We make farm equipment and sell through dealers to small growers and spray contractors. They ask for an eight-rotor crop-spraying drone for plots too small, steep or wet for a tractor.

1. Volume is 100 a year. It is a middle-priced product: cost matters, but less than a failure in the field.
2. It carries 3 kg of spray liquid and flies for 12 minutes from a full load, on 22.2 V packs to suit our dealers' chargers. Mean draw is 1,250 W.
3. Without liquid but with its battery it weighs no more than 9 kg, so that one person can lift it.
4. It fits our trailer shelf: 1.7 m across the turning blades and 0.5 m high.
5. Total spray rate is adjustable in flight from 0.4 to 1.0 l/min, in fine, even drops over that whole range. It must not drip when spraying stops.
6. It is filled standing on the ground, through an opening that takes the DIN 45 canister caps our customers own.
7. It works outdoors in its own spray mist, with water-based crop products, and is rinsed after use.
8. It lands on mown grass or a hard pad. Fully loaded, it survives a landing at three times its weight on one foot.
9. One pull from outside, with all covers shut, makes it electrically dead. The battery is changed without tools, and a rotor motor without soldering.
10. If the radio signal is lost, it stops spraying and lands.
11. We are a light-metal and plastics shop. We cannot work carbon fibre, and two fitters assemble with hand tools.

The designer's answer:

**What it weighs and how hard it lands**

My first budget was 7.0 kg with battery and 10 kg full. The parts as drawn come to roughly 8 kg, so I work the loads at 11 kg. With every screw and lead counted it may be nearer 8.5 kg, which would add 5 % to the loads below. The landing case is then 11 × 9.81 × 3 = 324 N on one foot. That load, not flight, sizes the frame.

**Rotors and battery**

The shelf allows 1.7 m. With the motors on a 550 mm radius, neighbours stand 1,100 × sin 22.5° = 421 mm apart. Propellers 394 mm across leave 27 mm between tips and span 1,494 mm. A 17 inch propeller, 432 mm, would overlap its neighbour, and smaller ones cost hover power.

In hover each motor draws 1,250 / 8 = 156 W. At about 80 % efficiency and 5,000 rpm that is 0.24 N·m, against 0.35 rated. The 0.5 N·m peak at 7,000 rpm is 367 W from a 500 W motor. At 400 rpm per volt it takes about 21 A, or 22 with its idling current, so 40 A controllers have room. I estimate 24 N of thrust per rotor, or 192 N against 108 N of weight. The propeller sits directly on the motor, with no reducer.

Twelve minutes at 1,250 W is 250 Wh. A six-cell 16 Ah pack holds 22.2 × 16 = 355 Wh, so a flight uses 70 % of it.

**Arms that take the landing**

Folding arms would pack smaller, but the shelf takes the drone open, and eight hinges would each add play and a part to check. The arms are fixed.

Each is a 22.2 mm tube with a 0.9 mm wall. A leg stands under the motor, 382 mm from the face of the arm's outer support, so the landing bends the tube with 324 × 0.382 = 124 N·m. Its section modulus is 309 mm³, which gives 400 MPa. Alloy 7075-T6 yields near 500 MPa; 6061 at about 275 would stay bent. A 16 mm tube of the same wall has 153 mm³ and would see 810 MPa. No hole pierces the tube at the outer support. The lead hole lies further in, on the tube's side, where bending stress is low.

**A hub made as a box**

One flat plate is the simple hub. To carry that moment over a 44 mm lobe in 6061 it would have to be nearly 8 mm thick. Two 1.52 mm plates, 30 mm apart between their middles, turn the moment, which grows to 324 × 0.442 = 143 N·m at the inner support, into a push and a pull of about 5 kN. Between them each arm lies in two cast saddle halves, which key to each other and, by spigots, to both plates. The joint therefore doesn't rely on friction alone.

The plates are laser cut, which needs no tooling; the holes for spigots and clinch fasteners are then drilled. Each drone uses 16 saddle halves and 38 clamp halves: 1,600 and 3,800 a year. That pays for two dies, so they are die cast in A380 with draft and cored bolt holes. The same clamp half serves arm tips and legs.

The upper plate ends with the saddles. The lower one runs on under the dome's rim, 218 mm out along each arm; ended at 176 mm, it would leave the hub open to mist from below. On it lie 4 mm strips of soft closed-cell sponge, which the dome squeezes into the 3.25 mm under its flange. A sponge ring fills the dome's opening round each arm.

**Three legs**

Three legs don't rock on grass, and a fourth adds weight. They stand under the nose arm and two rear arms. The nearest tipping edge is 550 × cos 67.5° = 210 mm from the centre. With the centre of mass no higher than the arms, at 321 mm, the drone tips beyond about 33°.

**Liquid**

A lift-out tank needs a latch and a coupling that drips on every change. I fix the tank under the hub, on the centreline, so the balance barely moves as it empties. It is HDPE, rotation moulded, because a hollow body at 100 a year does not pay for a blow mould. It holds nearly 4 litres by estimate, so 3 litres stay below the filler. A welded neck takes the DIN 45 cap. An acetal cap closes the mouth, and its four ears carry the tank out to the arm roots instead of the middle of a thin plate.

Flat-fan nozzles are cheap. But flow follows the square root of pressure, so from 1.0 to 0.4 l/min the pressure falls to 16 % and the drops coarsen. Spinning discs make drops by speed instead. Two 56 mm toothed discs hang under the side arms, 1,100 mm apart, and run at 6,000 rpm, a rim speed of 17.6 m/s. Flinging 0.5 l/min takes 0.0083 kg/s × 628 rad/s × 0.028² = 0.004 N·m; the motor is rated for 0.015.

A 1.2 mm orifice in each feed nozzle is meant to share the flow and needs roughly 0.4 bar at 0.5 l/min. A check valve that opens at 0.3 bar is there to stop drips. The 12 V diaphragm pump is rated at 1.5 l/min and 3 bar, and its motor is pulsed to set the flow in flight. A 6 × 4 mm hose to each disc runs inside its side arm and ends in push-in fittings.

**Wiring and the one pull**

Three leads run inside each arm and loop up to the motor. Their 9.8 mm plug fits through the 10 mm bore of the arm's grommet, so a motor changes without solder. Eight sealed controllers close vents in the lower plate, with their fins open to the air below. The main lead carries 1,250 / 22.2 = 56 A in hover and 8 × 22 = 176 A at the rotors' peak, through contacts rated 100 A and 200 A peak. An arming plug in the plus lead pulls out under the hub with the dome shut. The rotor supply has no fuse, since a blown one would drop the aircraft. Control and spray gear have a fuse each. Both circuit boards are varnished after soldering, with their sockets masked; bare, they would corrode in the damp that gets in whenever the dome is off.

Flight controller, receivers and battery sit on the upper plate under a vacuum-formed ASA dome, held by three captive wing screws.

**Putting it together**

Clinch nuts go into the plates first, so nobody holds a loose nut inside the hub. The sponge strips, the distribution board and the speed controllers go onto the lower plate next. Arms are built on the bench, with the sponge ring slid on first, leads and hose drawn through the open tube and a slit rubber bung pushed in last. Two bolts hold each arm down until the upper plate goes on. Before that, butyl putty closes the slots of the cable ties and the gaps, about 2 mm wide, round the arm hoses in the lower plate's grommets; the pump's lead gets the same once it is through. Legs, tank, pump and the other electronics follow. Propellers, battery, dome and arming plug come last.

**Check against the brief**

- 100 a year: met; the only dies are for castings used by the thousand, and dome and tank need just a forming tool and a rotation mould. Price: not costed.
- 3 kg of liquid: met by tank volume. 12 minutes and 1,250 W: to be tested; the pack has 105 Wh in reserve. 22.2 V: met, 6 cells × 3.7 V; whether the pack's plug suits the dealers' chargers must be asked.
- Mass: not shown yet; an estimate of 8 to 8.5 kg is too near 9, so the parts must be summed and the first drone weighed.
- Size: met, 1,494 mm across and 415 mm high.
- 0.4 to 1.0 l/min: the pump's rated 1.5 leaves room at the top end. Full flow against the valves and orifices, steady flow and equal sharing at the low end, drop size and dripping: to be tested. At 0.2 l/min an orifice drops only 0.4 × (0.2 / 0.5)² = 0.06 bar, so a small spread between the 0.3 bar valves would upset the sharing: the valves need matching, or the orifices must be smaller.
- DIN 45 caps: met by the neck's thread. Filling on the ground: open. The neck rises only 25° from level and opens under the hub, so each drone needs a flexible pouring spout that screws onto a DIN 45 canister and goes into the neck's 34 mm bore; it isn't in the model yet.
- Mist and rinsing: not met. The hub is closed by its lower plate, sponge and putty, the speed controllers are sealed, and the circuit boards and the motors' windings are varnished. The model still lacks the putty and the boards' varnish. But the motors are open, and the disc motors have no shaft seal. It must not be hosed down. Before release it needs enclosed disc motors with sealed shafts, which the model doesn't have. Their size has to be worked out, with only 2 mm free beside the feed nozzle, and so has the seal's drag, for which the disc leaves 0.015 - 0.004 = 0.011 N·m of the motor's rating. The pump's brushed motor and the arming socket hang under the hub unsealed; they need a closed housing and a gasket, which are still to be drawn. How tight the hub stays, how warm the hub and the enclosed disc motors get, and how the open rotor motors stand mist and rinsing, must be tested.
- Crop products: to be tested, above all on the polyurethane hoses, which I treat as wearing parts.
- Landing surface: met for standing on mown grass and pads only; the tank clears the ground by 33 mm. A hard landing on one foot bends its arm by 324 × 382³ / (3 × 71,000 × 3,434) = 25 mm, so whether the tank then touches is to be tested.
- Hard landing: to be tested. The arm tube has a margin of 1.25 in bending under a straight push. A further 50 N sideways at the foot adds 50 × 0.321 = 16 N·m and leaves only 1.1. Shear beside the lead hole, the saddles, the spigots and the plates also need the test.
- One pull to dead: met. Battery without tools: met, though the dome comes off each time. Motor without soldering: to be tested. A spare comes with its plug on, but that plug has only 0.2 mm to spare in the grommet, and in the side arms it must also pass the hose.
- Lost signal: to be tested.
- No carbon work: met; the carbon propellers are bought finished. Hand tools: met for the final assembly only. The clinch nuts and feed nozzles need a bench press, and the tank's two welds a hot tool. Whether your shop may do that work before the fitters start is a question to you, still open.

design.py (build123d, millimetres) builds the pieces and their assembly, and ends with product, the parts list, where each made piece names the folder of its shop programs. Its other words: bodies: what moves as one, the first standing still; joins: how the copies of a body hold; joints: a tree, each at 0 in the pose drawn; flexible: thin and springy; cables: drawn only; order: each copy with the way it comes from, and how far; show: about six seconds of the product at work; tube: a soft hose that may be pinched shut; yearly: how many are made in a year; spec: the ratings, loads, sizes and flows of such a product; drives: what moves each axis; tools: tool points with their payload; balances: it walks, flies, swims or balances. Part 1 of 3:

FILE: design.py
"""Eight-rotor crop sprayer: scalloped dome, three legs, a hanging tank and two spinning-disc atomisers."""

import functools
import math

from build123d import *


UP = (Align.CENTER, Align.CENTER, Align.MIN)
DOWN = (Align.CENTER, Align.CENTER, Align.MAX)
INCH = 25.4

# Layout. Heights count from the plane of the arms. In the hub, x runs along arm 0, the nose; in an arm, x runs outward.
ARMS = 8
PITCH = 360 / ARMS
MOTOR_AT = 550
HEADING = -129  # where the nose points
LEG_ARMS = (0, 3, 5)
SPRAY_ARMS = (2, 6)
BLADE_ANGLES = (8, -28, -85, -67, 3, 10, 35, -28)
M3, M3_CLEAR, M4, M4_CLEAR, M5, M8 = 3, 3.4, 4, 4.5, 5, 8
CLINCH_HOLE, STANDOFF_H = 4.2, 8  # self-clinching nuts and standoffs M3
BIG_CLINCH_HOLE, BIG_CLINCH_H = 5.4, 2  # self-clinching nuts M4

TUBE_D, TUBE_WALL = 7 / 8 * INCH, 0.9
TUBE_R = TUBE_D / 2
ARM_START, ARM_LENGTH = 97, 480
ARM_END = ARM_START + ARM_LENGTH
LEG_LENGTH = 302
PEG_HOLE = 3.2  # takes a clamp's peg, only where the tube is hardly bent
LEAD_HOLE, LEAD_HOLE_AT = 12, 138  # the motor leads enter here, and their plug passes
FOOT_D, FOOT_H, FOOT_FLOOR, FOOT_BORE = 25, 24, 3, 21.5

# Tube clamp, in two like halves; its bolts are drawn to 0.5 N m
CLAMP_BACK, CLAMP_GAP = 14.25, 0.3  # from the tube's axis to the back and to the split face
CLAMP_WIDE, CLAMP_THICK, CLAMP_CORNER = 36, 7.5, 1.5
CLAMP_DRAFT, CORE_DRAFT = 1.5, 2.2
BOLT_SPAN = 29
PEG_D = 3  # keeps the tube from twisting
POCKET_AT, POCKET_SIZE, POCKET_DEEP = 8.7, (3.4, 4), 3.5  # cores out the shoulders
TIP_SPAN = 44
TIP_CLAMPS = (MOTOR_AT - TIP_SPAN / 2, MOTOR_AT + TIP_SPAN / 2)

# Root saddle, in two like halves: two yokes on two rails, the web between the hub plates; its bolts are drawn to 0.8 N m
ROOT_CLAMPS, ARM_BOLTS_AT, HEAD_HOLE = (104, 164), 112, 6.5  # two bolts hold an arm down before the upper plate goes on, and their heads stand in it
YOKES = (((ROOT_CLAMPS[0] + ARM_BOLTS_AT) / 2, 15), (ROOT_CLAMPS[1], 8.5))  # middle and thickness
YOKE_POCKET, YOKE_WALL = (7.9, 6.8, 42), 2  # a pocket's place and width across the arm, and the slope of its floor
RAIL_T, RAIL_DRAFT, RAIL_NOTCH = 2.8, 2.6, 13  # the motor leads pass through the notch
SPIGOT_HOLE, SPIGOT_PLAY, SPIGOT_H = 6, 0.12, 1.4  # a spigot on each yoke keys it to its plate
KEY_SPAN, KEY_LONG, KEY_H, KEY_DRAFT = 26, 6, 3, 3  # two tongues on one rail key it to the other half

MOUNT_T, MOUNT_SIZE, MOUNT_CORNER, MOUNT_ROUND, MOUNT_OPEN = 1.9, (53, 37), 4, 44, 10
MOTOR_Z = CLAMP_BACK + MOUNT_T
HUB_WASHER_D = 20

# Outrunner 4112: four M3 on a 25 circle, propeller on a 4 shaft and two M3 12 apart
MOTOR_D, MOTOR_H, MOTOR_BASE_D, MOTOR_BASE_T, MOTOR_PCD = 47, 26, 42, 4.5, 25
STATOR_D, STACK, STACK_Z, COILS, POLES, AIR_GAP = 41, 12, 7, 12, 14, 0.3
MOTOR_SHAFT, MOTOR_TUBE_D, MOTOR_TUBE_H = 4, 15, 19.5
BEARING_D, BEARING_W = 11, 4  # two 694ZZ
BEARING_Z = (0.9, MOTOR_TUBE_H - BEARING_W)
BELL_Z, BELL_CAP_Z, BELL_CAP_T, RING_T = 5, 21.5, 3, 1.2
PROP_SEAT_D, PROP_SCREW_SPAN = 18, 12

# Propeller 15.5 x 5.3 inch: radius, chord, thickness, blade angle
PROP_HUB_D, PROP_HUB_T = 20, 4
BLADE = [(8, 11, 3.4, 0), (15, 14, 3.4, 1), (26, 17, 3.2, 10), (45, 29, 3, 20), (70, 38, 2.8, 17), (100, 35, 2.4, 12),
         (135, 28, 2, 9), (165, 21, 1.6, 7.5), (185, 15, 1.3, 6.6), (197, 7, 0.9, 6.3)]

# Bungs and bushes in the arms' ends
BUNG_D, BUNG_T, BUNG_PROUD, BUNG_SLIT, BUNG_PLAY = 21.1, 6, 2, 0.6, 0.2
BUSH_FLANGE, BUSH_DEEP, BUSH_WALL, BUSH_PLAY = 1.6, 5, 1.3, 0.3
LEAD_D, LEAD_PITCH, LEAD_Z = 2.6, 3, 2  # motor leads, side by side at the arm's end
HOSE_Z, SHEATH_AT = -4, (-6, -1.6)  # a spray hose and an atomiser's lead, below them

# Leg socket, cut from channel
SOCKET_WIDE, SOCKET_DEEP, SOCKET_WALL = 1.375 * INCH, 1.5 * INCH, INCH / 8
SOCKET_LONG, CHEEK_LONG = 52, 35
SOCKET_SEAT, SOCKET_SEAT_D = 1.5, 22.4  # the leg's end stands in it
LEG_CLAMP_DOWN = SOCKET_DEEP - 4.5  # from the socket's top
LEG_TOP = -CLAMP_BACK - SOCKET_WALL + SOCKET_SEAT
ARM_Z = FOOT_FLOOR + LEG_LENGTH - LEG_TOP  # the arms' plane above the floor

# Atomiser
POST_D, POST_LENGTH, POST_THREAD, POST_DRILL = 5.5, 65, 8, 10
CAGE_D, CAGE_T, CAGE_OPEN, SINK_D = 66, 4.76, 6, 6.8
CAGE_Z = -CLAMP_BACK - POST_LENGTH  # the cage plate's top
FEED_AT, FEED_LEAN, FEED_HOLE, FEED_SEAT_D, FEED_SINK = 20, 30, 6, 8.5, 1.5  # the nozzle leans through the plate, and aims beside the disc's nut
NOZZLE_D, NOZZLE_HEAD, NOZZLE_SHANK, NOZZLE_PRESS = 5 / 16 * INCH, 9, 5, 0.02
NOZZLE_TUBE_D, NOZZLE_BORE, NOZZLE_REACH = 4.5, 2.5, 11.5
ORIFICE, ORIFICE_LONG, NOZZLE_PORT = 1.2, 3, 7  # meters 0.15 l/min at 0.04 bar and 0.6 l/min at 0.6 bar
SPINNER_D, SPINNER_H, SPINNER_HOLES, SPINNER_SHAFT, SPINNER_REACH = 28, 27, (16, 19), INCH / 8, 28  # outrunner 2212
DISC_D, DISC_LIP, DISC_H, DISC_FOOT_D, DISC_RIM, DISC_FLOOR, DISC_FLOOR_D = 56, 2.5, 14.5, 28, 1.5, 6, 34
DISC_TEETH, DISC_NOTCH, DISC_NOTCH_DEEP, DISC_SINK = 36, INCH / 16, 1, 0.5
DISC_Z = CAGE_Z - 22  # the disc's underside
NOSE_D, NOSE_BARREL, NOSE_LENGTH, NOSE_TIP_D = 12, 7, 20, 3
NOSE_SPIGOT, NOSE_SPIGOT_D, NOSE_STUD, NOSE_BORE = 3.5, 7.95, 15, 23  # the spigot centres the disc, a nut on the stud holds it
NOSE_RELIEF, NOSE_RELIEF_D, NOSE_SCREW_AT, SHAFT_FLAT = 2, 6.2, 3.5, 0.3  # thread relief, set screw and its flat

# Dome
DOME_WALL = 1.8
DOME_FOOT = -11  # the flange's underside
DOME_CURVE = [(0, 91), (50, 89.5), (100, 84), (130, 77), (155, 64), (175, 44), (188, 19), (196, -14)]  # radius, height
SCALLOP_AT, SCALLOP_R, SCALLOP_LEAN, SCALLOP_BLEND = 238, 80, 13.5, 4.5  # each scallop is a cone about an upright axis
LEDGE_TOP, LEDGE_R, LEDGE_BLEND, FLANGE_R = -3, 74, 2.2, 69.5  # the stepped rim, about the same axes
HOOD_END, HOOD_R, HOOD_TOP, DOME_DRAFT = 218, 15, 19, 5
CROWN_D, CROWN_TOP, CROWN_BLEND = 96, 94.5, 3
RIB = [(44, 6, 2), (70, 7, 2), (100, 9, 2), (125, 11, 2), (141, 12, 2), (147, 12, -0.5)]  # radius, width, height
RIB_FLANK, RIB_SUNK = 32, 4

# Blocks that hold the dome; they are glued in while screwed to a lower plate. Their pegs lead it to its place, one way round only
BLOCK_BAYS = (2, 4, 7)
BLOCK_IN, BLOCK_WIDE, BLOCK_TOP, GLUE_LINE = 143.5, 25, 14, 0.05
BLOCK_SCREW_AT, BLOCK_PEG_AT = (149, -4.5), (149, 7.5)
BLOCK_PEG_HOLE, BLOCK_PEG_D, BLOCK_PEG_TIP, BLOCK_PEG_LONG = 8, 7.5, 2, 6
INSERT_D, INSERT_LENGTH, INSERT_DEEP, INSERT_MOUTH = 5, 6, 7, 6.2  # the screw leaves the insert before it meets the nut that keeps it
THUMB_LENGTH, THUMB_THREAD, THUMB_SHANK, THUMB_WINGS, THUMB_H = 16, 5, 3, 20, 11

# Sponge seals between dome, lower plate and arms, drawn as the dome squeezes them
RIM_SEAL_R, ARM_SEAL_T, SEAL_END = (70, 74.9), 8, HOOD_END - 3  # a strip's radii about a scallop's axis, a ring's thickness, and where both end

PLATE_T = 1.52
BELLY_Z, DECK_Z = -CLAMP_BACK - PLATE_T, CLAMP_BACK + PLATE_T  # the hub's underside and top
BELLY_TIP, BELLY_WAIST = (HOOD_END, 22), SCALLOP_AT - FLANGE_R  # a lobe's corner, and the radius between lobes; the plate reaches under the dome's rim
DECK_TIP, DECK_WAIST = (170, 18.5), 137
LOBE_CORNER = 3
DECK_OPEN, DECK_OPEN_CORNER = 140, 8  # an octagon that bares the rotors' plugs
DECK_SLOT_ARMS, DECK_SLOT = (0, 1, 2, 3, 6, 7), (40, 20)  # lightens the plate over an arm

# Speed controllers, one in each bay between two arms
ESC_AT, ESC_SIZE, ESC_VENT = 97, (44, 26, 10), (34, 17)
PHASE_D, PHASE_FLAT, PHASE_GRIP, PHASE_PLUG, PHASE_PINS = 9.8, 4, 6, 6, 2.3  # the motor's round plug in its outer end; a flat keys it
TIE_WIDE, TIE_T, TIE_SLOT = 3.6, 1.1, (5, 2.4)
POWER_LEADS_AT, POWER_LOOP = 8.4, 19  # the power leads leave beside that plug, and loop back over the top with slack to spare
SMALL_ESC_AT, SMALL_ESC_SIZE, SMALL_ESC_LEAD = (63, 60), (24, 18, 10), 7  # an atomiser's, on the upper plate beside its arm
SHEATH_D = 3.6  # sheathed leads of two to ten cores

# Distribution board
PDB_ACROSS, PDB_T, PDB_HOLE_AT, BOARD_HOLE = 104, 2, 47, 3.2
PDB_Z = BELLY_Z + STANDOFF_H
PDB_TOP = PDB_Z + PDB_T
MAIN_POLES, MAIN_LEAD_HOLE = 14, 4.4  # the two battery leads
XT30_SIZE, XT30_POLES, XT30_GRIP, XT30_PLUG = (14, 10.2, 5.2), 5, 6, 10
XT30_PINS_AT, XT30_PIN_HOLE = PDB_ACROSS / 2 - XT30_SIZE[0] + 1, 1.9
THROTTLE_AT = (47, 11)  # a controller's signal socket, in its bay
LOOM_AT, FEED_SOCKET_AT = (0, -24), (0, 29)  # to the flight controller, and to its converter on the regulator board
SPRAY_FEED_AT, SPRAY_POLES, SPRAY_LEAD_HOLE = (-12, 24.5), 6, 2.15  # two soldered leads to the spray gear

# Regulator board
REG_AT, REG_SIZE, REG_T, REG_CORNER, REG_HOLES = (-8, 110), (96, 44), 1.6, 4, [(44, -18), (44, 18), (-28, 18), (-44, -18)]
REG_SOCKETS = {"supply": (34, -17), "atomiser 1": (-3.5, -15.5), "atomiser 2": (-17, -15.5), "spray": (-32.5, -17), "pump": (-31, 0), "control": (-12, 18.5)}
RAISED_Z = CLAMP_BACK + STANDOFF_H  # what stands on the deck's standoffs

# Battery and tray
BATTERY_SIZE, BATTERY_CORNER, BATTERY_LEADS_AT = (195, 92, 52), 6, (14.5, 30)
TRAY_WIDE, TRAY_LIP, TRAY_LIP_WIDE, TRAY_BEND, TRAY_CORNER = 96, 14, 50, 1.6, 4
TRAY_HOLES, TRAY_EAR, TRAY_WINDOW, TRAY_WINDOW_PITCH = (160, 106), 12, (44, 60), 58
PAD_T, PAD_SIZE, END_PAD_SIZE, PAD_CORNER = 1.5, (190, 88), (TRAY_LIP_WIDE, 10), 1.5
STRAP_SPAN, STRAP_WIDE, STRAP_T, BATTERY_PLAY = 110, 20, 1.4, 1
TRIM_LONG, TRIM_GRIP, TRIM_WALL = 50, 2.5, 1  # rubber on the edges that leads cross
BATTERY_Z = RAISED_Z + PLATE_T + PAD_T
MAIN_AT, MAIN_SIZE, MAIN_SCREWS, MAIN_GRIP, MAIN_PLUG = (56, 78), (24, 21, 13), (-8, 0), 8, 18  # anti-spark connector, 6 mm contacts

# Arming plug: a bridge in the plus lead, pulled from under the hub with the dome on
ARMING_AT, ARMING_SIZE, ARMING_PLUG, ARMING_RIM = 74, (18, 21, 13), 14, 2
ARMING_INSIDE, ARMING_FLANGE, ARMING_SPAN, ARMING_PLAY = 10, (2.5, 32), 24, 0.4

# Flight controller and receivers
FC_AT, FC_SIZE, FC_PLATE, FC_HOLES, FC_WINDOW = (0, -98), (54, 40, 15), (78, 50), (66, 38), (36, 24)
FC_LOOM, FC_PLUG_PITCH = 12, 11
DAMPER_D, DAMPER_H, DAMPER_WALL, DAMPER_HOLE, DAMPER_LIP = 12, 10, 0.8, 6, (7.6, 1.5)  # four of 0.4 N/mm under 57 g ring at 27 Hz
FC_Z = DECK_Z + DAMPER_H + PLATE_T
RX_AT, RX_SIZE = (-134, 0), (40, 24, 10)
GPS_ARM, GPS_AT, GPS_D, GPS_H = 5, 130, 46, 13
PEDESTAL_D, PEDESTAL_H, PEDESTAL_WALL, PEDESTAL_FLOOR, PEDESTAL_SCREWS = (30, 38), 30, 2.4, 2.4, 15

# Tank cap: a cross whose ears carry the tank out to four root saddles
CAP_HIGH, CAP_WEB, CAP_FLAT, PORT_DOWN = 0.75 * INCH, 15, 34, 7  # outlet and vent sit in one flat
EAR_AT, EAR_WIDE, EAR_BLEND, EAR_STEP_AT, EAR_T = 93, 12, 7, 70, 10
COLLAR_SCREWS_AT, CAP_SINK_D, CAP_SINK, CAP_LEAD_IN = 38, 8, 8, 1
CAP_POCKETS, CAP_POCKET_D, CAP_POCKET_DEEP = [(19, 0), (0, 19), (0, -19)], 22, 10  # lighten it, under the lower plate
PORT_DRILL, PORT_THREAD, VENT_AT, VENT_DROP = 4.2, 5.5, (-14, 12), 3  # the vent opens into the tank inside the gasket
GASKET_T, GASKET_SQUEEZE, GASKET_D, CAP_RECESS_D = 2, 0.4, (50, 60.2), 60.6  # the collar seats on the cap, and sets the squeeze
CAP_FLOOR = BELLY_Z - CAP_WEB
PORT_Z = BELLY_Z - PORT_DOWN

# Collar, welded on the tank's neck, and the tapped ring under it
COLLAR_D, COLLAR_T, WELD_PLAY = 88, 8, 0.05
NUT_RING_D, NUT_RING_T, NUT_RING_LOBE = (63, 70), 4.76, 11
COLLAR_Z = BELLY_Z - CAP_HIGH - COLLAR_T

# Filler on the tank's shoulder, behind it: a welded neck with a DIN 45 thread
FILLER_BAY, FILLER_AT, FILLER_RISE, FILLER_HOLE, FILLER_BLEND = 5, (72, -61), 25, 40, 8
FILLER_D, FILLER_PITCH, FILLER_THREAD, FILLER_BORE, FILLER_LONG = 44, 4, 14, 34, 60
FILLER_FLANGE, FILLER_RELIEF = (50, 4), (39, 5)
LID_D, LID_H, LID_DEEP = 51, 17, 13

# Tank: radius and depth under the mouth
TANK_TOP = CAP_FLOOR - GASKET_T + GASKET_SQUEEZE
TANK_WALL, NECK_H, NECK_D, NECK_FOOT_D = 3, 24, 60, 61
NECK_TURNED = TANK_TOP - COLLAR_Z
TANK_PROFILE = [(NECK_FOOT_D / 2, -NECK_H, 3), (68, -36, 40), (86, -86, 150), (84.5, -205, 6), (70, -230, 20), (38, -241, 70)]  # corners and their radii
TANK_FEET, TANK_FOOT_AT, TANK_FOOT_R, TANK_FOOT_TIP, TANK_FOOT_DRAFT, TANK_FOOT_BLEND, TANK_TURN = 3, 64.5, 17, -256, 2, 4, 54

# Pump and plumbing: 6 x 4 hose in push-in fittings, whose studs are drawn to 0.3 N m in the acetal cap
HOSE_D, HOSE_BORE, HOSE_BEND = 6, 4, 18
FITTING_D, FITTING_H, FITTING_GRIP, FITTING_THREAD, WATERWAY = 10, 17, 12, 4, 3
PUMP_AT, PUMP_AXIS, PUMP_HEAD, PUMP_MOTOR, PUMP_PORTS, PUMP_PORT_LONG = -98, -25, (30, 34, 38), (28, 40), 20, 14
PUMP_FOOT_AT, PUMP_FOOT, PUMP_HOLES, PUMP_FOOT_T = -36, (35, 50), (26, 42), 2.5
PUMP_Z = BELLY_Z + PUMP_AXIS
TEE_AT, TEE_REACH = -60, 18
RISER_AT, GROMMET_HOLE, ELBOW_Z = 74, 14, BELLY_Z - 27  # an arm's hose comes down through the plate here, to an elbow
PUMP_LEAD_BAY, PUMP_LEAD_AT = 3, (143, 18)
VALVE_H = 22
STRAINER_D, STRAINER_H, STRAINER_Z = 16, 26, TANK_TOP - 234


def polar(r, angle):
    return r * math.cos(math.radians(angle)), r * math.sin(math.radians(angle))


def tan(angle):
    return math.tan(math.radians(angle))


def corners(across_x, across_y, centre=(0, 0)):
    """The four places of a rectangular pattern."""
    return [(centre[0] + sx * across_x / 2, centre[1] + sy * across_y / 2) for sx in (-1, 1) for sy in (-1, 1)]


def turned(x, y, angle):
    return tuple(Vector(x, y).rotate(Axis.Z, angle))[:2]


def bay(k):
    """The angle of the bay that follows arm k."""
    return (k + 0.5) * PITCH


def bent_path(points, radius):
    """The lines and arcs of a hose or cable that runs through these corners; a corner's fourth number is a bend radius of its own."""
    radii, points = [(*p, radius)[3] for p in points], [Vector(*tuple(p)[:3]) for p in points]
    edges, start = [], points[0]
    for a, b, c, r in zip(points, points[1:], points[2:], radii[1:]):
        into, out = (b - a).normalized(), (c - b).normalized()
        lead = r * tan(into.get_angle(out) / 2)
        if (b - start).length - lead > 0.01:
            edges.append(Edge.make_line(start, b - into * lead))
        edges.append(Edge.make_tangent_arc(b - into * lead, into, b + out * lead))
        start = b + out * lead
    if (points[-1] - start).length > 0.01:
        edges.append(Edge.make_line(start, points[-1]))
    return edges


TIP_HOLES = corners(TIP_SPAN, BOLT_SPAN)
MOTOR_HOLES = [polar(MOTOR_PCD / 2, 45 + 90 * k) for k in range(4)]
PROP_HOLES = [(-PROP_SCREW_SPAN / 2, 0), (PROP_SCREW_SPAN / 2, 0)]
SPINNER_SCREWS = [polar(SPINNER_HOLES[k % 2] / 2, 45 + 90 * k) for k in range(4)]
ROOT_HOLES = [turned(x, side * BOLT_SPAN / 2, k * PITCH) for k in range(ARMS) for x in ROOT_CLAMPS for side in (-1, 1)]
PDB_HOLES = [polar(PDB_HOLE_AT, 45 + 90 * k) for k in range(4)]
ARM_BOLTS = [turned(ARM_BOLTS_AT, side * BOLT_SPAN / 2, k * PITCH) for k in range(ARMS) for side in (-1, 1)]
SPIGOTS = [polar(x, k * PITCH) for k in range(ARMS) for x, _ in YOKES]
EAR_HOLES, COLLAR_HOLES = ([polar(r, 45 + 90 * k) for k in range(4)] for r in (EAR_AT, COLLAR_SCREWS_AT))
PUMP_SCREWS = corners(*PUMP_HOLES, (PUMP_AT + PUMP_FOOT_AT, 0))
ARMING_SCREWS = [(ARMING_AT + side * ARMING_SPAN / 2, 0) for side in (-1, 1)]
DOME_SCREWS, DOME_PEGS = ([turned(*place, bay(k)) for k in BLOCK_BAYS] for place in (BLOCK_SCREW_AT, BLOCK_PEG_AT))
RISERS = [polar(RISER_AT + 1, k * PITCH) for k in SPRAY_ARMS]
PUMP_LEAD = turned(*PUMP_LEAD_AT, bay(PUMP_LEAD_BAY))
GROMMETS = RISERS + [PUMP_LEAD]
TRAY_SCREWS = corners(*TRAY_HOLES)
REG_SCREWS = [(REG_AT[0] + x, REG_AT[1] + y) for x, y in REG_HOLES]
PEDESTAL_HOLES = [turned(GPS_AT, side * PEDESTAL_SCREWS / 2, GPS_ARM * PITCH) for side in (-1, 1)]
MAIN_HOLES = [(MAIN_AT[0] + x, MAIN_AT[1]) for x in MAIN_SCREWS]
NUTS_UNDER, NUTS_OVER, DECK_STANDOFFS = ROOT_HOLES + ARM_BOLTS, PUMP_SCREWS + ARMING_SCREWS, REG_SCREWS + TRAY_SCREWS + MAIN_HOLES
BELLY_DRILLED = {CLINCH_HOLE: NUTS_UNDER + NUTS_OVER + PDB_HOLES, BIG_CLINCH_HOLE: DOME_SCREWS + EAR_HOLES, SPIGOT_HOLE: SPIGOTS}
DECK_DRILLED = {CLINCH_HOLE: PEDESTAL_HOLES + DECK_STANDOFFS, SPIGOT_HOLE: SPIGOTS + corners(*FC_HOLES, FC_AT)}


# ---------------------------------------------------------------- the dome

def dome_curve():
    return Edge.make_spline([Vector(r, 0, z) for r, z in DOME_CURVE], [Vector(1, 0, 0), Vector(*polar(1, -80)).rotate(Axis.X, 90)])


def outward(curve, t):
    return curve.tangent_at(t).cross(Vector(0, 1, 0))


def dome_bowl(wall):
    """The flat-topped bowl with its scallops, wall inside the skin."""
    curve, steps = dome_curve(), 14
    spots = [curve.position_at(k / steps) - outward(curve, k / steps) * wall for k in range(steps + 1)]
    foot, rise = SCALLOP_R + wall * math.hypot(1, tan(SCALLOP_LEAN)), tan(SCALLOP_LEAN)
    with BuildPart() as bowl:
        with BuildSketch(Plane.XZ):
            with BuildLine():
                Spline([(p.X, p.Z) for p in spots], tangents=[(1, 0), polar(1, -80)])
                Polyline((spots[-1].X, spots[-1].Z), (spots[-1].X, -20), (0, -20), (0, spots[0].Z))
            make_face()
        revolve()
        with Locations((0, 0, -25)), PolarLocations(SCALLOP_AT, ARMS, PITCH / 2):
            Cone(foot - 25 * rise, foot + 100 * rise, 125, align=UP, mode=Mode.SUBTRACT)
        fillet([e for e in bowl.edges() if 30 < e.bounding_box().max.Z < 85], SCALLOP_BLEND - wall)
    return bowl.part


def dome_ledge(wall, reach):
    """The step that runs round the rim and along the hoods."""
    top, high = LEDGE_TOP - wall, LEDGE_TOP - wall + 19
    with BuildPart() as ledge:
        with BuildSketch(Plane.XY.offset(top)):
            RegularPolygon(reach, ARMS, major_radius=False, rotation=PITCH / 2)
        extrude(amount=-high)
        with Locations((0, 0, top)), PolarLocations(SCALLOP_AT, ARMS, PITCH / 2):
            Cone(LEDGE_R + wall - high * tan(DOME_DRAFT), LEDGE_R + wall, high, align=DOWN, mode=Mode.SUBTRACT)
        fillet(ledge.edges().group_by(Axis.Z)[-1].filter_by(GeomType.CIRCLE), LEDGE_BLEND - wall)
    return ledge.part


def dome_hood(wall, reach):
    """The arch over one arm."""
    r, centre = HOOD_R - wall, HOOD_TOP - HOOD_R
    y, z = polar(r, DOME_DRAFT)
    foot = y + (centre + z + 18) * tan(DOME_DRAFT)
    with BuildPart() as hood:
        with BuildSketch(Plane.YZ.offset(reach)):
            with BuildLine():
                ThreePointArc((-y, centre + z), (0, centre + r), (y, centre + z))
                Polyline((y, centre + z), (foot, -18), (-foot, -18), (-y, centre + z))
            make_face()
        extrude(amount=DOME_CURVE[4][0] - reach)
    return hood.part


def dome_rib(wall):
    """A raised rib that widens from the crown toward an arm."""
    curve = dome_curve()
    with BuildPart() as rib:
        for r, wide, high in RIB:
            t = min((k / 400 for k in range(401)), key=lambda t: abs(curve.position_at(t).X - r))
            place = Plane(curve.position_at(t) + outward(curve, t) * (high - wall), x_dir=(0, 1, 0), z_dir=curve.tangent_at(t))
            half = wide / 2 - wall * tan(RIB_FLANK / 2)
            foot = half + RIB_SUNK / tan(RIB_FLANK)
            with BuildSketch(place):
                Polygon((-half, 0), (-foot, -RIB_SUNK), (foot, -RIB_SUNK), (half, 0), align=None)
        loft()
    return rib.part


def dome_crown(wall):
    with BuildPart() as crown:
        with Locations((0, 0, CROWN_TOP - wall)):
            Cone(CROWN_D / 2 - wall + 12 * tan(2 * DOME_DRAFT), CROWN_D / 2 - wall, 12, align=DOWN)
        fillet(crown.edges().group_by(Axis.Z)[-1], CROWN_BLEND - wall)
    return crown.part


@functools.cache
def dome_body(wall, reach):
    """All that lies under the dome's skin, or wall inside it; hoods and ledge run out to reach."""
    with BuildPart() as body:
        add(dome_bowl(wall))
        add(dome_crown(wall))
        add(dome_ledge(wall, reach))
        with PolarLocations(0, ARMS):
            add(dome_hood(wall, reach + 1))
            add(dome_rib(wall))
    return body.part


def dome_outline():
    with BuildSketch() as outline:
        RegularPolygon(HOOD_END, ARMS, major_radius=False, rotation=PITCH / 2)
        with PolarLocations(SCALLOP_AT, ARMS, PITCH / 2):
            Circle(FLANGE_R, mode=Mode.SUBTRACT)
    return outline.sketch


def make_dome():
    with BuildPart() as dome:
        add(dome_body(0, HOOD_END + 4))
        with Locations((0, 0, DOME_FOOT + DOME_WALL)):
            Cylinder(SCALLOP_AT + 10, 2 * DOME_WALL, align=DOWN)  # the flange
        add(dome_body(DOME_WALL, HOOD_END + 8), mode=Mode.SUBTRACT)
        with BuildSketch(Plane.XY.offset(DOME_FOOT)):
            add(dome_outline())
        extrude(amount=CROWN_TOP - DOME_FOOT + 1, mode=Mode.INTERSECT)  # trimmed
    return dome.part


def make_dome_block():
    """Glued inside a scallop; stands on the lower plate with its peg through it, and takes a thumb screw"""
    foot = SCALLOP_R + (DOME_WALL + GLUE_LINE) * math.hypot(1, tan(SCALLOP_LEAN))
    high = BLOCK_TOP + CLAMP_BACK
    with BuildPart() as block:
        with BuildSketch(Plane.XY.offset(-CLAMP_BACK)):
            with Locations((BLOCK_IN, 0)):
                RectangleRounded(SCALLOP_AT - foot - BLOCK_IN + 2, BLOCK_WIDE, 1.5, align=(Align.MIN, Align.CENTER))
        extrude(amount=high)
        with Locations((SCALLOP_AT, 0, -CLAMP_BACK)):
            Cone(foot - CLAMP_BACK * tan(SCALLOP_LEAN), foot + BLOCK_TOP * tan(SCALLOP_LEAN), high, align=UP, mode=Mode.SUBTRACT)
        with Locations((*BLOCK_SCREW_AT, -CLAMP_BACK)):
            Cylinder(INSERT_MOUTH / 2, INSERT_DEEP, align=UP, mode=Mode.SUBTRACT)
            Cylinder(INSERT_D / 2, INSERT_DEEP + INSERT_LENGTH + 2, align=UP, mode=Mode.SUBTRACT)
        with Locations((*BLOCK_PEG_AT, BELLY_Z)):
            Cylinder(BLOCK_PEG_D / 2, PLATE_T, align=UP)
            Cone(BLOCK_PEG_TIP / 2, BLOCK_PEG_D / 2, BLOCK_PEG_LONG - PLATE_T, align=DOWN)
    return block.part


def make_rim_seal():
    """A sponge strip, glued on the lower plate under the dome's flange; one lies in each bay."""
    with BuildPart() as seal:
        with BuildSketch(Plane.XY.offset(-CLAMP_BACK)):
            with Locations((SCALLOP_AT, 0)):
                Circle(RIM_SEAL_R[1])
                Circle(RIM_SEAL_R[0], mode=Mode.SUBTRACT)
            RegularPolygon(SEAL_END, ARMS, major_radius=False, mode=Mode.INTERSECT)
        extrude(amount=DOME_FOOT + CLAMP_BACK)
    return seal.part


def make_arm_seal():
    """A sponge ring, glued on an arm; it fills the hood's end down to the lower plate."""
    with BuildPart() as seal:
        add(dome_hood(DOME_WALL + GLUE_LINE, HOOD_END + 8))
        add(dome_ledge(DOME_WALL + GLUE_LINE, HOOD_END + 8))
        with Locations((SEAL_END, 0, -CLAMP_BACK)):
            Box(ARM_SEAL_T, 2 * TUBE_D, 2 * TUBE_D, align=(Align.MAX, Align.CENTER, Align.MIN), mode=Mode.INTERSECT)
        Cylinder(TUBE_R + GLUE_LINE, 2 * HOOD_END, rotation=(0, 90, 0), mode=Mode.SUBTRACT)
    return seal.part


# ---------------------------------------------------------------- the frame

def lobed_outline(tip, waist):
    """Eight square-ended lobes with hollow arcs between them."""
    with BuildSketch() as outline:
        with BuildLine():
            for k in range(ARMS):
                Line(turned(tip[0], -tip[1], k * PITCH), turned(*tip, k * PITCH))
                ThreePointArc(turned(*tip, k * PITCH), polar(waist, bay(k)), turned(tip[0], -tip[1], (k + 1) * PITCH))
        make_face()
        fillet(outline.vertices(), LOBE_CORNER)
    return outline.sketch


def make_lower_plate():
    with BuildPart() as plate:
        with BuildSketch():
            add(lobed_outline(BELLY_TIP, BELLY_WAIST))
            with Locations((ARMING_AT, 0)):
                RectangleRounded(ARMING_SIZE[2] + 2 * ARMING_PLAY, ARMING_SIZE[1] + 2 * ARMING_PLAY, ARMING_PLAY, mode=Mode.SUBTRACT)
            with PolarLocations(ESC_AT, ARMS, bay(0)):
                RectangleRounded(*ESC_VENT, 2, mode=Mode.SUBTRACT)  # a controller's fins stand in the air
                with GridLocations(0, ESC_SIZE[1] + TIE_T, 1, 2):
                    RectangleRounded(*TIE_SLOT, 0.6, mode=Mode.SUBTRACT)
            for d, places in (*BELLY_DRILLED.items(), (BLOCK_PEG_HOLE, DOME_PEGS), (GROMMET_HOLE, GROMMETS)):
                with Locations(places):
                    Circle(d / 2, mode=Mode.SUBTRACT)
        extrude(amount=PLATE_T)
    return plate.part


def make_upper_plate():
    with BuildPart() as plate:
        with BuildSketch():
            add(lobed_outline(DECK_TIP, DECK_WAIST))
            with BuildSketch(mode=Mode.SUBTRACT) as opening:
                RegularPolygon(DECK_OPEN / 2, ARMS, major_radius=False, rotation=PITCH / 2)
                fillet(opening.vertices(), DECK_OPEN_CORNER)
            with Locations([Rot(0, 0, k * PITCH) * Pos(LEAD_HOLE_AT, 0) for k in DECK_SLOT_ARMS]):
                SlotOverall(*DECK_SLOT, mode=Mode.SUBTRACT)
            for d, places in (*DECK_DRILLED.items(), (M3_CLEAR, ROOT_HOLES), (HEAD_HOLE, ARM_BOLTS)):
                with Locations(places):
                    Circle(d / 2, mode=Mode.SUBTRACT)
        extrude(amount=PLATE_T)
    return plate.part


ARM_PEGS = (ROOT_CLAMPS[0], *TIP_CLAMPS)


def make_arm():
    """Lies along x, at its radius from the hub's centre."""
    with BuildPart() as arm:
        with BuildSketch(Plane.YZ.offset(ARM_START)):
            Circle(TUBE_R)
            Circle(TUBE_R - TUBE_WALL, mode=Mode.SUBTRACT)
        extrude(amount=ARM_LENGTH)
        with Locations([(x, 0) for x in ARM_PEGS]):
            Cylinder(PEG_HOLE / 2, 2 * TUBE_D, mode=Mode.SUBTRACT)
        with BuildSketch(Plane.XZ):
            with Locations((LEAD_HOLE_AT, 0)):
                Circle(LEAD_HOLE / 2)
        extrude(amount=-TUBE_D, mode=Mode.SUBTRACT)
    return arm.part


LEG_PEG_DOWN = LEG_TOP + CLAMP_BACK + LEG_CLAMP_DOWN  # from the leg's upper end


def make_leg():
    with BuildPart() as leg:
        with BuildSketch():
            Circle(TUBE_R)
            Circle(TUBE_R - TUBE_WALL, mode=Mode.SUBTRACT)
        extrude(amount=-LEG_LENGTH)
        with Locations((0, 0, -LEG_PEG_DOWN)):
            Cylinder(PEG_HOLE / 2, 2 * TUBE_D, rotation=(90, 0, 0), mode=Mode.SUBTRACT)
    return leg.part


def clamp_cores():
    """What the die's back half forms: two pockets and the upper halves of the bolt holes."""
    deep = (CLAMP_BACK - CLAMP_GAP) / 2
    with BuildPart() as cores:
        with BuildSketch(Plane.XY.offset(CLAMP_BACK)):
            with GridLocations(0, 2 * POCKET_AT, 1, 2):
                RectangleRounded(*POCKET_SIZE, 1.2)
        extrude(amount=-POCKET_DEEP, taper=6)
        with Locations((0, 0, CLAMP_BACK)), GridLocations(0, BOLT_SPAN, 1, 2):
            Cone(M3_CLEAR / 2, M3_CLEAR / 2 + deep * tan(CORE_DRAFT), deep, align=DOWN)
    return cores.part


def make_clamp_half():
    """The tube lies along x; this is the upper half."""
    deep = (CLAMP_BACK - CLAMP_GAP) / 2
    with BuildPart() as half:
        with BuildSketch(Plane.XY.offset(CLAMP_BACK)):
            RectangleRounded(CLAMP_THICK, CLAMP_WIDE, CLAMP_CORNER)
        extrude(amount=-2 * deep, taper=CLAMP_DRAFT)
        Cylinder(TUBE_R, 2 * CLAMP_THICK, rotation=(0, 90, 0), mode=Mode.SUBTRACT)
        with Locations((0, 0, TUBE_R - TUBE_WALL)):
            Cone(PEG_D / 2 - 0.25, PEG_D / 2 + 0.1, TUBE_WALL + 0.4, align=UP)
        with Locations((0, 0, CLAMP_GAP)), GridLocations(0, BOLT_SPAN, 1, 2):
            Cone(M3_CLEAR / 2 + deep * tan(CORE_DRAFT), M3_CLEAR / 2, deep, align=UP, mode=Mode.SUBTRACT)
        add(clamp_cores(), mode=Mode.SUBTRACT)
    return half.part


SADDLE_BOLTS = [(x, side * BOLT_SPAN / 2) for x in (*ROOT_CLAMPS, ARM_BOLTS_AT) for side in (-1, 1)]


def saddle_underside():
    """What the die's lower half forms: the tube's seat, the leads' notch, the keys' notches and the lower halves of the bolt holes."""
    deep, start, end = (CLAMP_BACK - CLAMP_GAP) / 2, ARM_START, DECK_TIP[0]
    with BuildPart() as cores:
        with Locations(Plane.YZ.offset(start)):
            Cylinder(TUBE_R, end - start, align=UP)
        with Locations((LEAD_HOLE_AT, 0)):
            Cylinder(RAIL_NOTCH / 2, CLAMP_WIDE, rotation=(90, 0, 0))
        with BuildSketch(Plane.XY.offset(CLAMP_GAP)):
            with Locations((LEAD_HOLE_AT, -BOLT_SPAN / 2)), GridLocations(KEY_SPAN, 0, 2, 1):
                Rectangle(KEY_LONG + SPIGOT_PLAY, 2 * RAIL_T)
        extrude(amount=KEY_H, taper=KEY_DRAFT)
        with Locations([(x, y, CLAMP_GAP) for x, y in SADDLE_BOLTS]):
            Cone(M3_CLEAR / 2 + deep * tan(CORE_DRAFT), M3_CLEAR / 2, deep, align=UP)
    return cores.part


def make_root_saddle():
    """The upper half, at its radius from the hub's centre"""
    high, (inner, outer) = CLAMP_BACK - CLAMP_GAP, YOKES
    start, end = inner[0] + inner[1] / 2, outer[0] - outer[1] / 2
    with BuildPart() as saddle:
        with BuildSketch(Plane.XY.offset(CLAMP_GAP)) as plan:
            for x, thick in YOKES:
                with Locations((x, 0)):
                    Rectangle(thick, CLAMP_WIDE)
            with Locations(((start + end) / 2, 0)):
                Rectangle(end - start, BOLT_SPAN + RAIL_T)
            fillet(plan.vertices(), 1)
        extrude(amount=high, taper=CLAMP_DRAFT)
        with BuildSketch(Plane.XY.offset(CLAMP_BACK)):
            with Locations(((start + end) / 2, 0)):
                flare = 2 * high * tan(RAIL_DRAFT)
                RectangleRounded(end - start + flare, BOLT_SPAN - RAIL_T + flare, 2)
        extrude(amount=-high, taper=RAIL_DRAFT, mode=Mode.SUBTRACT)  # the window between the rails
        with BuildPart(mode=Mode.SUBTRACT) as pockets:
            for x, thick in YOKES:
                with BuildSketch(Plane.XY.offset(CLAMP_BACK)):
                    with Locations((x, YOKE_POCKET[0])):
                        RectangleRounded(thick - 2 * YOKE_WALL, YOKE_POCKET[1], 1.7)
                extrude(amount=-high * 0.6, taper=4)
            split(bisect_by=Plane.XY.rotated((-YOKE_POCKET[2], 0, 0)).offset(TUBE_R + YOKE_WALL))
            fillet([e for e in pockets.edges() if e.bounding_box().max.Z < CLAMP_BACK - 0.5], 0.6)
            mirror(about=Plane.XZ)
        with BuildSketch(Plane.XY.offset(CLAMP_GAP)):
            with Locations((LEAD_HOLE_AT, BOLT_SPAN / 2)), GridLocations(KEY_SPAN, 0, 2, 1):
                Rectangle(KEY_LONG, RAIL_T)
        extrude(amount=-KEY_H, taper=KEY_DRAFT)
        with Locations([(x, 0, CLAMP_BACK) for x, _ in YOKES]):
            r = (SPIGOT_HOLE - SPIGOT_PLAY) / 2
            Cone(r, r - SPIGOT_H * tan(KEY_DRAFT), SPIGOT_H, align=UP)
        chamfer(saddle.edges().group_by(Axis.Z)[-1], 0.3)
        with Locations([(x, y, CLAMP_BACK) for x, y in SADDLE_BOLTS]):
            Cone(M3_CLEAR / 2, M3_CLEAR / 2 + high / 2 * tan(CORE_DRAFT), high / 2, align=DOWN, mode=Mode.SUBTRACT)
        add(saddle_underside(), mode=Mode.SUBTRACT)
        with Locations((ROOT_CLAMPS[0], 0, TUBE_R - TUBE_WALL)):
            Cone(PEG_D / 2 - 0.25, PEG_D / 2 + 0.1, TUBE_WALL + 0.4, align=UP)
    return saddle.part


def make_motor_plate():
    with BuildPart() as plate:
        with BuildSketch() as outline:
            RectangleRounded(*MOUNT_SIZE, MOUNT_CORNER)
            Circle(MOUNT_ROUND / 2)
            fillet([v for v in outline.vertices() if abs(math.hypot(v.X, v.Y) - MOUNT_ROUND / 2) < 0.01 and abs(abs(v.Y) - MOUNT_SIZE[1] / 2) < 0.01], MOUNT_CORNER)
            Circle(MOUNT_OPEN / 2, mode=Mode.SUBTRACT)
            with Locations(TIP_HOLES + MOTOR_HOLES):
                Circle(M3_CLEAR / 2, mode=Mode.SUBTRACT)
        extrude(amount=MOUNT_T)
    return plate.part


def make_hub_washer():
    with BuildPart() as cap:
        with BuildSketch():
            Circle(HUB_WASHER_D / 2)
            Circle(M4_CLEAR / 2, mode=Mode.SUBTRACT)
            with Locations(PROP_HOLES):
                Circle(M3_CLEAR / 2, mode=Mode.SUBTRACT)
        extrude(amount=MOUNT_T)
    return cap.part


def bung(ways):
    """Closes an arm's outer end and grips what leaves it; y is up. The leads are laid in through the slit, which also drains the arm."""
    with BuildPart() as plug:
        with BuildSketch():
            Circle(BUNG_D / 2)
            with Locations((0, LEAD_Z)):
                SlotCenterToCenter(2 * LEAD_PITCH, LEAD_D + BUNG_PLAY, mode=Mode.SUBTRACT)
                Rectangle(BUNG_SLIT, BUNG_D, align=(Align.CENTER, Align.MAX), mode=Mode.SUBTRACT)
            for (x, y), d in ways:
                with Locations((x, y)):
                    Circle((d + BUNG_PLAY) / 2, mode=Mode.SUBTRACT)
                    if x:
                        Rectangle(abs(x), BUNG_SLIT, align=(Align.MIN, Align.CENTER), mode=Mode.SUBTRACT)
        extrude(amount=BUNG_T)
    return plug.part


def make_arm_bung():
    return bung([])


def make_hose_bung():
    return bung([((0, HOSE_Z), HOSE_D), (SHEATH_AT, SHEATH_D)])


def make_hose_bush():
    """Keeps hose and lead off the edge of a spray arm's inner end. Its face lies on z = 0."""
    r = TUBE_R - TUBE_WALL - BUSH_PLAY
    with BuildPart() as bush:
        Cylinder(TUBE_R, BUSH_FLANGE, align=UP)
        Cylinder(r, BUSH_FLANGE + BUSH_DEEP, align=UP)
        chamfer(bush.edges().group_by(Axis.Z)[-1], 0.4)
        Hole(r - BUSH_WALL)
    return bush.part


def make_leg_socket():
    """A channel with its back on z = 0; the cheeks hang down and squeeze a clamp on the leg."""
    with BuildPart() as socket:
        Box(SOCKET_LONG, SOCKET_WIDE, SOCKET_WALL, align=DOWN)
        with GridLocations(0, SOCKET_WIDE - SOCKET_WALL, 1, 2):
            Box(CHEEK_LONG, SOCKET_WALL, SOCKET_DEEP, align=DOWN)
        with Locations((0, 0, SOCKET_SEAT - SOCKET_WALL)):
            Cylinder(SOCKET_SEAT_D / 2, SOCKET_SEAT, align=DOWN, mode=Mode.SUBTRACT)
        with Locations(TIP_HOLES):
            Hole(M3_CLEAR / 2)
        with Locations((0, 0, -LEG_CLAMP_DOWN)), GridLocations(BOLT_SPAN, 0, 2, 1):
            Cylinder(M3_CLEAR / 2, 2 * SOCKET_WIDE, rotation=(90, 0, 0), mode=Mode.SUBTRACT)
    return socket.part


# ---------------------------------------------------------------- the spray system

def make_cage_post():
    with BuildPart() as post:
        Cylinder(POST_D / 2, POST_LENGTH, align=UP)
        chamfer(post.edges().filter_by(GeomType.CIRCLE), 0.3)
        for end in (Plane.XY, Plane((0, 0, POST_LENGTH), z_dir=(0, 0, -1))):
            with Locations(end):
                Cylinder(M3 / 2, POST_THREAD, align=UP, mode=Mode.SUBTRACT)
                Cylinder((M3 - 0.5) / 2, POST_DRILL, align=UP, mode=Mode.SUBTRACT)
    return post.part


FEED = Pos(FEED_AT, 0, 0) * Rot(0, FEED_LEAN, 0) * Pos(0, 0, -FEED_SINK)  # the nozzle's seat, from the middle of the cage plate's top


def make_cage_plate():
    with BuildPart() as plate:
        Cylinder(CAGE_D / 2, CAGE_T, align=UP)
        Hole(CAGE_OPEN / 2)
        with Locations(Pos(0, 0, CAGE_T) * FEED):
            Cylinder(FEED_SEAT_D / 2, NOZZLE_HEAD, align=UP, mode=Mode.SUBTRACT)
            Cylinder(FEED_HOLE / 2, NOZZLE_REACH, align=DOWN, mode=Mode.SUBTRACT)
        with Locations([Location((x, y, 0), (180, 0, 0)) for x, y in TIP_HOLES + SPINNER_SCREWS]):
            CounterSinkHole(M3_CLEAR / 2, SINK_D / 2, counter_sink_angle=90)
    return plate.part


def make_feed_nozzle():
    """Pressed into the cage plate, its shoulder on z = 0. It carries the valve, meters the flow and pipes it to the disc's floor."""
    shank, tube = (FEED_HOLE + NOZZLE_PRESS) / 2, NOZZLE_TUBE_D / 2
    with BuildPart() as nozzle:
        with BuildSketch(Plane.XZ):
            Polygon((0, -NOZZLE_REACH), (tube, -NOZZLE_REACH), (tube, tube - shank - NOZZLE_SHANK), (shank, -NOZZLE_SHANK), (shank, 0), (NOZZLE_D / 2, 0),
                    (NOZZLE_D / 2, NOZZLE_HEAD), (0, NOZZLE_HEAD), align=None)
        revolve()
        Hole(ORIFICE / 2)
        with Locations((0, 0, NOZZLE_HEAD)):
            Hole(M5 / 2, PORT_THREAD)
            Hole(PORT_DRILL / 2, NOZZLE_PORT)
        with Locations((0, 0, NOZZLE_HEAD - NOZZLE_PORT - ORIFICE_LONG)):
            Cylinder(NOZZLE_BORE / 2, NOZZLE_REACH, align=DOWN, mode=Mode.SUBTRACT)
    return nozzle.part


def make_spray_disc():
    """A cone that opens upward; the liquid climbs its wall and leaves between the teeth."""
    with BuildPart() as disc:
        with BuildSketch(Plane.XZ):
            Polygon((M8 / 2, 0), (DISC_FOOT_D / 2, 0), (DISC_D / 2, DISC_H - DISC_LIP), (DISC_D / 2, DISC_H), (DISC_D / 2 - DISC_RIM, DISC_H),
                    (DISC_FLOOR_D / 2, DISC_FLOOR), (M8 / 2, DISC_FLOOR), align=None)
        revolve()
        chamfer(disc.edges().group_by(Axis.Z)[0].sort_by(SortBy.RADIUS)[0], DISC_SINK)  # clears the fillet at the hub's shoulder
        with Locations((0, 0, DISC_H)), PolarLocations(DISC_D / 2 - DISC_RIM, DISC_TEETH):
            Box(4 * DISC_RIM, DISC_NOTCH, DISC_NOTCH_DEEP, align=DOWN, mode=Mode.SUBTRACT)
    return disc.part


def make_disc_hub():
    """Its shoulder lies on z = 0; an M8 nut clamps the disc on it, and a set screw bears on the shaft's flat."""
    neck, stud = NOSE_RELIEF_D / 2, NOSE_SPIGOT + NOSE_RELIEF
    with BuildPart() as hub:
        with BuildSketch(Plane.XZ):
            Polygon((0, -NOSE_LENGTH), (NOSE_TIP_D / 2, -NOSE_LENGTH), (NOSE_D / 2, -NOSE_BARREL), (NOSE_D / 2, 0), (NOSE_SPIGOT_D / 2, 0),
                    (NOSE_SPIGOT_D / 2, NOSE_SPIGOT), (neck, NOSE_SPIGOT), (neck, stud), (M8 / 2, stud), (M8 / 2, NOSE_STUD - 0.8), (M8 / 2 - 0.8, NOSE_STUD),
                    (0, NOSE_STUD), align=None)
        revolve()
        with Locations((0, 0, NOSE_STUD)):
            CounterSinkHole(SPINNER_SHAFT / 2, SPINNER_SHAFT / 2 + 0.4, NOSE_BORE, counter_sink_angle=90)
        with BuildSketch(Plane.YZ):
            with Locations((0, -NOSE_SCREW_AT)):
                Circle(M3 / 2)
        extrude(amount=NOSE_D, both=True, mode=Mode.SUBTRACT)
    return hub.part


FILLER = Plane((FILLER_AT[0], 0, FILLER_AT[1]), x_dir=(0, 1, 0), z_dir=(polar(1, FILLER_RISE)[0], 0, polar(1, FILLER_RISE)[1]))  # a flat on the tank's shoulder


def tank_body(wall, past):
    """The tank's skin, or the room wall inside it; the neck runs past the mouth."""
    neck, floor = NECK_FOOT_D / 2, TANK_PROFILE[-1][1]
    with BuildPart() as body:
        with BuildSketch(Plane.XZ) as section:
            Polygon((-neck, past + wall), (neck, past + wall), *[corner[:2] for corner in TANK_PROFILE], (-neck, floor), align=None)
            for r, z, radius in TANK_PROFILE:
                fillet(section.vertices().sort_by_distance((r, z))[0], radius)
            if wall:
                offset(amount=-wall, mode=Mode.REPLACE)
            split(bisect_by=Plane.YZ)
        revolve()
        with PolarLocations(0, TANK_FEET, TANK_TURN - bay(FILLER_BAY)):
            add(tank_foot(TANK_FOOT_R - wall))
        fillet([e for e in body.edges() if e.geom_type == GeomType.BSPLINE], TANK_FOOT_BLEND + wall)
        split(bisect_by=FILLER.offset(-wall), keep=Keep.BOTTOM)
        fillet(body.faces().filter_by(FILLER).edges(), FILLER_BLEND - wall)
    return body.part


def tank_foot(r):
    """A round-ended lobe that grows out of the dished bottom."""
    z = TANK_FOOT_TIP + TANK_FOOT_R
    (x, drop), high = polar(r, TANK_FOOT_DRAFT), TANK_PROFILE[3][1] + 7 - z
    with BuildPart() as foot:
        with BuildSketch(Plane.XZ.shift_origin((TANK_FOOT_AT, 0, z))):
            with BuildLine():
                RadiusArc((0, -r), (x, -drop), -r)
                Polyline((x, -drop), (x + high * tan(TANK_FOOT_DRAFT), high), (0, high), (0, -r))
            make_face()
        revolve(axis=Axis((TANK_FOOT_AT, 0, 0), (0, 0, 1)))
    return foot.part


def make_tank():
    """The mouth lies on z = 0, and the filler toward +x. The tank stays on the aircraft."""
    with BuildPart() as tank:
        add(tank_body(0, 0))
        add(tank_body(TANK_WALL, 1), mode=Mode.SUBTRACT)
        with BuildSketch():
            Circle(NECK_FOOT_D)
            Circle(NECK_D / 2, mode=Mode.SUBTRACT)
        extrude(amount=-NECK_TURNED, mode=Mode.SUBTRACT)
        chamfer(tank.faces().sort_by(Axis.Z)[-1].outer_wire().edges(), 0.4)
        with Locations(FILLER):
            Cylinder(FILLER_HOLE / 2, 4 * TANK_WALL, mode=Mode.SUBTRACT)
    return tank.part


def make_tank_collar():
    with BuildPart() as collar:
        Cylinder(COLLAR_D / 2, COLLAR_T, align=UP)
        Hole((NECK_D + WELD_PLAY) / 2)
        with Locations(COLLAR_HOLES):
            Hole(M4_CLEAR / 2)
    return collar.part


def nut_ring_blank():
    with BuildSketch() as blank:
        Circle(NUT_RING_D[1] / 2)
        with PolarLocations(0, 2, 45, 180):
            SlotCenterToCenter(2 * COLLAR_SCREWS_AT, NUT_RING_LOBE)
        fillet([v for v in blank.vertices() if abs(math.hypot(v.X, v.Y) - NUT_RING_D[1] / 2) < 0.01 and v.X * v.Y], 2)
        Circle(NUT_RING_D[0] / 2, mode=Mode.SUBTRACT)
    return blank.sketch


def make_nut_ring():
    """Goes over the neck before the collar is welded on, and spreads the screws' pull under it."""
    with BuildPart() as ring:
        extrude(nut_ring_blank(), amount=NUT_RING_T)
        with Locations(COLLAR_HOLES):
            Hole(M4 / 2)
    return ring.part


def make_filler_neck():
    """Its flange is welded to the tank on z = 0."""
    r, spigot, relief = FILLER_D / 2, (FILLER_HOLE - WELD_PLAY) / 2, FILLER_LONG - FILLER_THREAD
    with BuildPart() as neck:
        with BuildSketch(Plane.XZ):
            Polygon((0, -TANK_WALL), (spigot - 0.5, -TANK_WALL), (spigot, 0.5 - TANK_WALL), (spigot, 0), (FILLER_FLANGE[0] / 2, 0), (FILLER_FLANGE[0] / 2, FILLER_FLANGE[1]),
                    (r, FILLER_FLANGE[1] + FILLER_FLANGE[0] / 2 - r), (r, FILLER_LONG - 2), (r - 2, FILLER_LONG), (0, FILLER_LONG), align=None)
            with Locations((FILLER_RELIEF[0] / 2, relief)):
                Rectangle(r, FILLER_RELIEF[1], align=(Align.MIN, Align.MAX), mode=Mode.SUBTRACT)
        revolve()
        Hole(FILLER_BORE / 2)
    return neck.part


def cap_outline():
    with BuildSketch() as outline:
        Rectangle(2 * CAP_FLAT, 2 * CAP_FLAT)
        with PolarLocations(0, 2, 45, 180):
            SlotCenterToCenter(2 * EAR_AT, EAR_WIDE)
        fillet([v for v in outline.vertices() if math.hypot(v.X, v.Y) < EAR_STEP_AT], EAR_BLEND)
    return outline.sketch

def make_tank_cap():
    """Screwed under the lower plate with its top on z = 0; carries the tank, the pick-up, the outlet and the vent."""
    with BuildPart() as cap:
        extrude(cap_outline(), amount=-CAP_HIGH)
        with BuildSketch(Plane.XY.offset(-EAR_T)):
            Circle(EAR_AT + EAR_WIDE)
            Circle(EAR_STEP_AT, mode=Mode.SUBTRACT)
        extrude(amount=-CAP_HIGH, mode=Mode.SUBTRACT)
        with Locations((0, 0, -CAP_HIGH)):
            Cylinder(CAP_RECESS_D / 2, CAP_HIGH - CAP_WEB, align=UP, mode=Mode.SUBTRACT)
        chamfer(cap.faces().sort_by(Axis.Z)[0].inner_wires().edges(), CAP_LEAD_IN)
        with Locations(CAP_POCKETS):
            Hole(CAP_POCKET_D / 2, CAP_POCKET_DEEP)
        with Locations((0, 0, -CAP_WEB)):
            Cylinder(PORT_DRILL / 2, CAP_WEB - PORT_DOWN, align=UP, mode=Mode.SUBTRACT)
            Cylinder(M5 / 2, PORT_THREAD, align=UP, mode=Mode.SUBTRACT)
        for x, y in ((0, 0), VENT_AT):  # the outlet and the vent are drilled across to their upright holes
            with Locations(Plane((-CAP_FLAT, y, -PORT_DOWN), z_dir=(1, 0, 0))):
                Cylinder(PORT_DRILL / 2, CAP_FLAT + x + 2, align=UP, mode=Mode.SUBTRACT)
                Cylinder(M5 / 2, PORT_THREAD, align=UP, mode=Mode.SUBTRACT)
        with Locations((*VENT_AT, -CAP_WEB)):
            Cylinder(VENT_DROP / 2, CAP_WEB - PORT_DOWN, align=UP, mode=Mode.SUBTRACT)
        with Locations(COLLAR_HOLES):
            CounterBoreHole(M4_CLEAR / 2, CAP_SINK_D / 2, CAP_SINK)
        with Locations(EAR_HOLES):
            Hole(M4_CLEAR / 2)
    return cap.part


def make_tank_gasket():
    with BuildPart() as gasket:
        with BuildSketch():
            Circle(GASKET_D[1] / 2)
            Circle(GASKET_D[0] / 2, mode=Mode.SUBTRACT)
        extrude(amount=GASKET_T)
    return gasket.part


# ---------------------------------------------------------------- the deck

TRAY_FLAT = BATTERY_SIZE[0] / 2 + BATTERY_PLAY + PAD_T - TRAY_BEND  # from the middle to where a lip's bend starts


def tray_floor():
    with BuildSketch() as floor:
        RectangleRounded(2 * TRAY_FLAT - 2 * PLATE_T, TRAY_WIDE, TRAY_CORNER)
        Rectangle(2 * TRAY_FLAT, TRAY_LIP_WIDE)
        with GridLocations(TRAY_HOLES[0], 0, 2, 1):
            SlotCenterToCenter(TRAY_HOLES[1], TRAY_EAR, rotation=90)
        with GridLocations(STRAP_SPAN, TRAY_WIDE + 6, 2, 2):
            RectangleRounded(STRAP_WIDE + 3, TRAY_WIDE + 6 - BATTERY_SIZE[1], 1, mode=Mode.SUBTRACT)  # a strap lies in each notch
        with GridLocations(TRAY_WINDOW_PITCH, 0, 3, 1):
            RectangleRounded(*TRAY_WINDOW, 2 * TRAY_CORNER, mode=Mode.SUBTRACT)
        with Locations(TRAY_SCREWS):
            Circle(M3_CLEAR / 2, mode=Mode.SUBTRACT)
    return floor.sketch


def make_battery_tray():
    outer = TRAY_BEND + PLATE_T
    with BuildPart() as tray:
        with BuildSketch(Plane.XZ):
            RectangleRounded(2 * (TRAY_FLAT + outer), 4 * TRAY_LIP, outer, align=(Align.CENTER, Align.MIN))
            with Locations((0, PLATE_T)):
                RectangleRounded(2 * (TRAY_FLAT + TRAY_BEND), 4 * TRAY_LIP, TRAY_BEND, align=(Align.CENTER, Align.MIN), mode=Mode.SUBTRACT)
            Rectangle(4 * TRAY_FLAT, 2 * TRAY_LIP, mode=Mode.INTERSECT)
            Rectangle(2 * TRAY_FLAT, 2 * TRAY_LIP, mode=Mode.SUBTRACT)
        extrude(amount=TRAY_LIP_WIDE / 2, both=True)  # the two lips
        extrude(tray_floor(), amount=PLATE_T)
    return tray.part


def make_battery_pad():
    """Lines the tray's floor, so that the pack neither slides nor chafes."""
    with BuildPart() as pad:
        with BuildSketch():
            RectangleRounded(*PAD_SIZE, TRAY_CORNER)
            with GridLocations(TRAY_WINDOW_PITCH, 0, 3, 1):
                RectangleRounded(*TRAY_WINDOW, 2 * TRAY_CORNER, mode=Mode.SUBTRACT)
        extrude(amount=PAD_T)
    return pad.part


def make_end_pad():
    with BuildPart() as pad:
        with BuildSketch():
            RectangleRounded(*END_PAD_SIZE, PAD_CORNER)
        extrude(amount=PAD_T)
    return pad.part


def make_controller_plate():
    with BuildPart() as plate:
        with BuildSketch():
            RectangleRounded(*FC_PLATE, 5)
            RectangleRounded(*FC_WINDOW, 5, mode=Mode.SUBTRACT)
            with Locations(corners(*FC_HOLES)):
                Circle(DAMPER_HOLE / 2, mode=Mode.SUBTRACT)
        extrude(amount=PLATE_T)
    return plate.part


def make_compass_pedestal():
    """A cup that lifts the compass away from the power leads."""
    low, high = (d / 2 for d in PEDESTAL_D)
    with BuildPart() as pedestal:
        Cone(low, high, PEDESTAL_H, align=UP)
        with Locations((0, 0, PEDESTAL_FLOOR)):
            Cone(low - PEDESTAL_WALL, high - PEDESTAL_WALL, PEDESTAL_H - PEDESTAL_FLOOR, align=UP, mode=Mode.SUBTRACT)
        with GridLocations(0, PEDESTAL_SCREWS, 1, 2):
            Hole(M3_CLEAR / 2)
    return pedestal.part


def make_distribution_board():
    with BuildPart() as board:
        with BuildSketch():
            RegularPolygon(PDB_ACROSS / 2, ARMS, major_radius=False)
            with Locations(PDB_HOLES):
                Circle(BOARD_HOLE / 2, mode=Mode.SUBTRACT)
            with GridLocations(MAIN_POLES, 0, 2, 1):
                Circle(MAIN_LEAD_HOLE / 2, mode=Mode.SUBTRACT)
            with Locations(SPRAY_FEED_AT), GridLocations(SPRAY_POLES, 0, 2, 1):
                Circle(SPRAY_LEAD_HOLE / 2, mode=Mode.SUBTRACT)
            with PolarLocations(XT30_PINS_AT, ARMS, bay(0)), GridLocations(0, XT30_POLES, 1, 2):
                Circle(XT30_PIN_HOLE / 2, mode=Mode.SUBTRACT)
        extrude(amount=PDB_T)
    return board.part


def make_regulator_board():
    with BuildPart() as board:
        with BuildSketch():
            RectangleRounded(*REG_SIZE, REG_CORNER)
            with Locations(REG_HOLES):
                Circle(BOARD_HOLE / 2, mode=Mode.SUBTRACT)
        extrude(amount=REG_T)
    return board.part
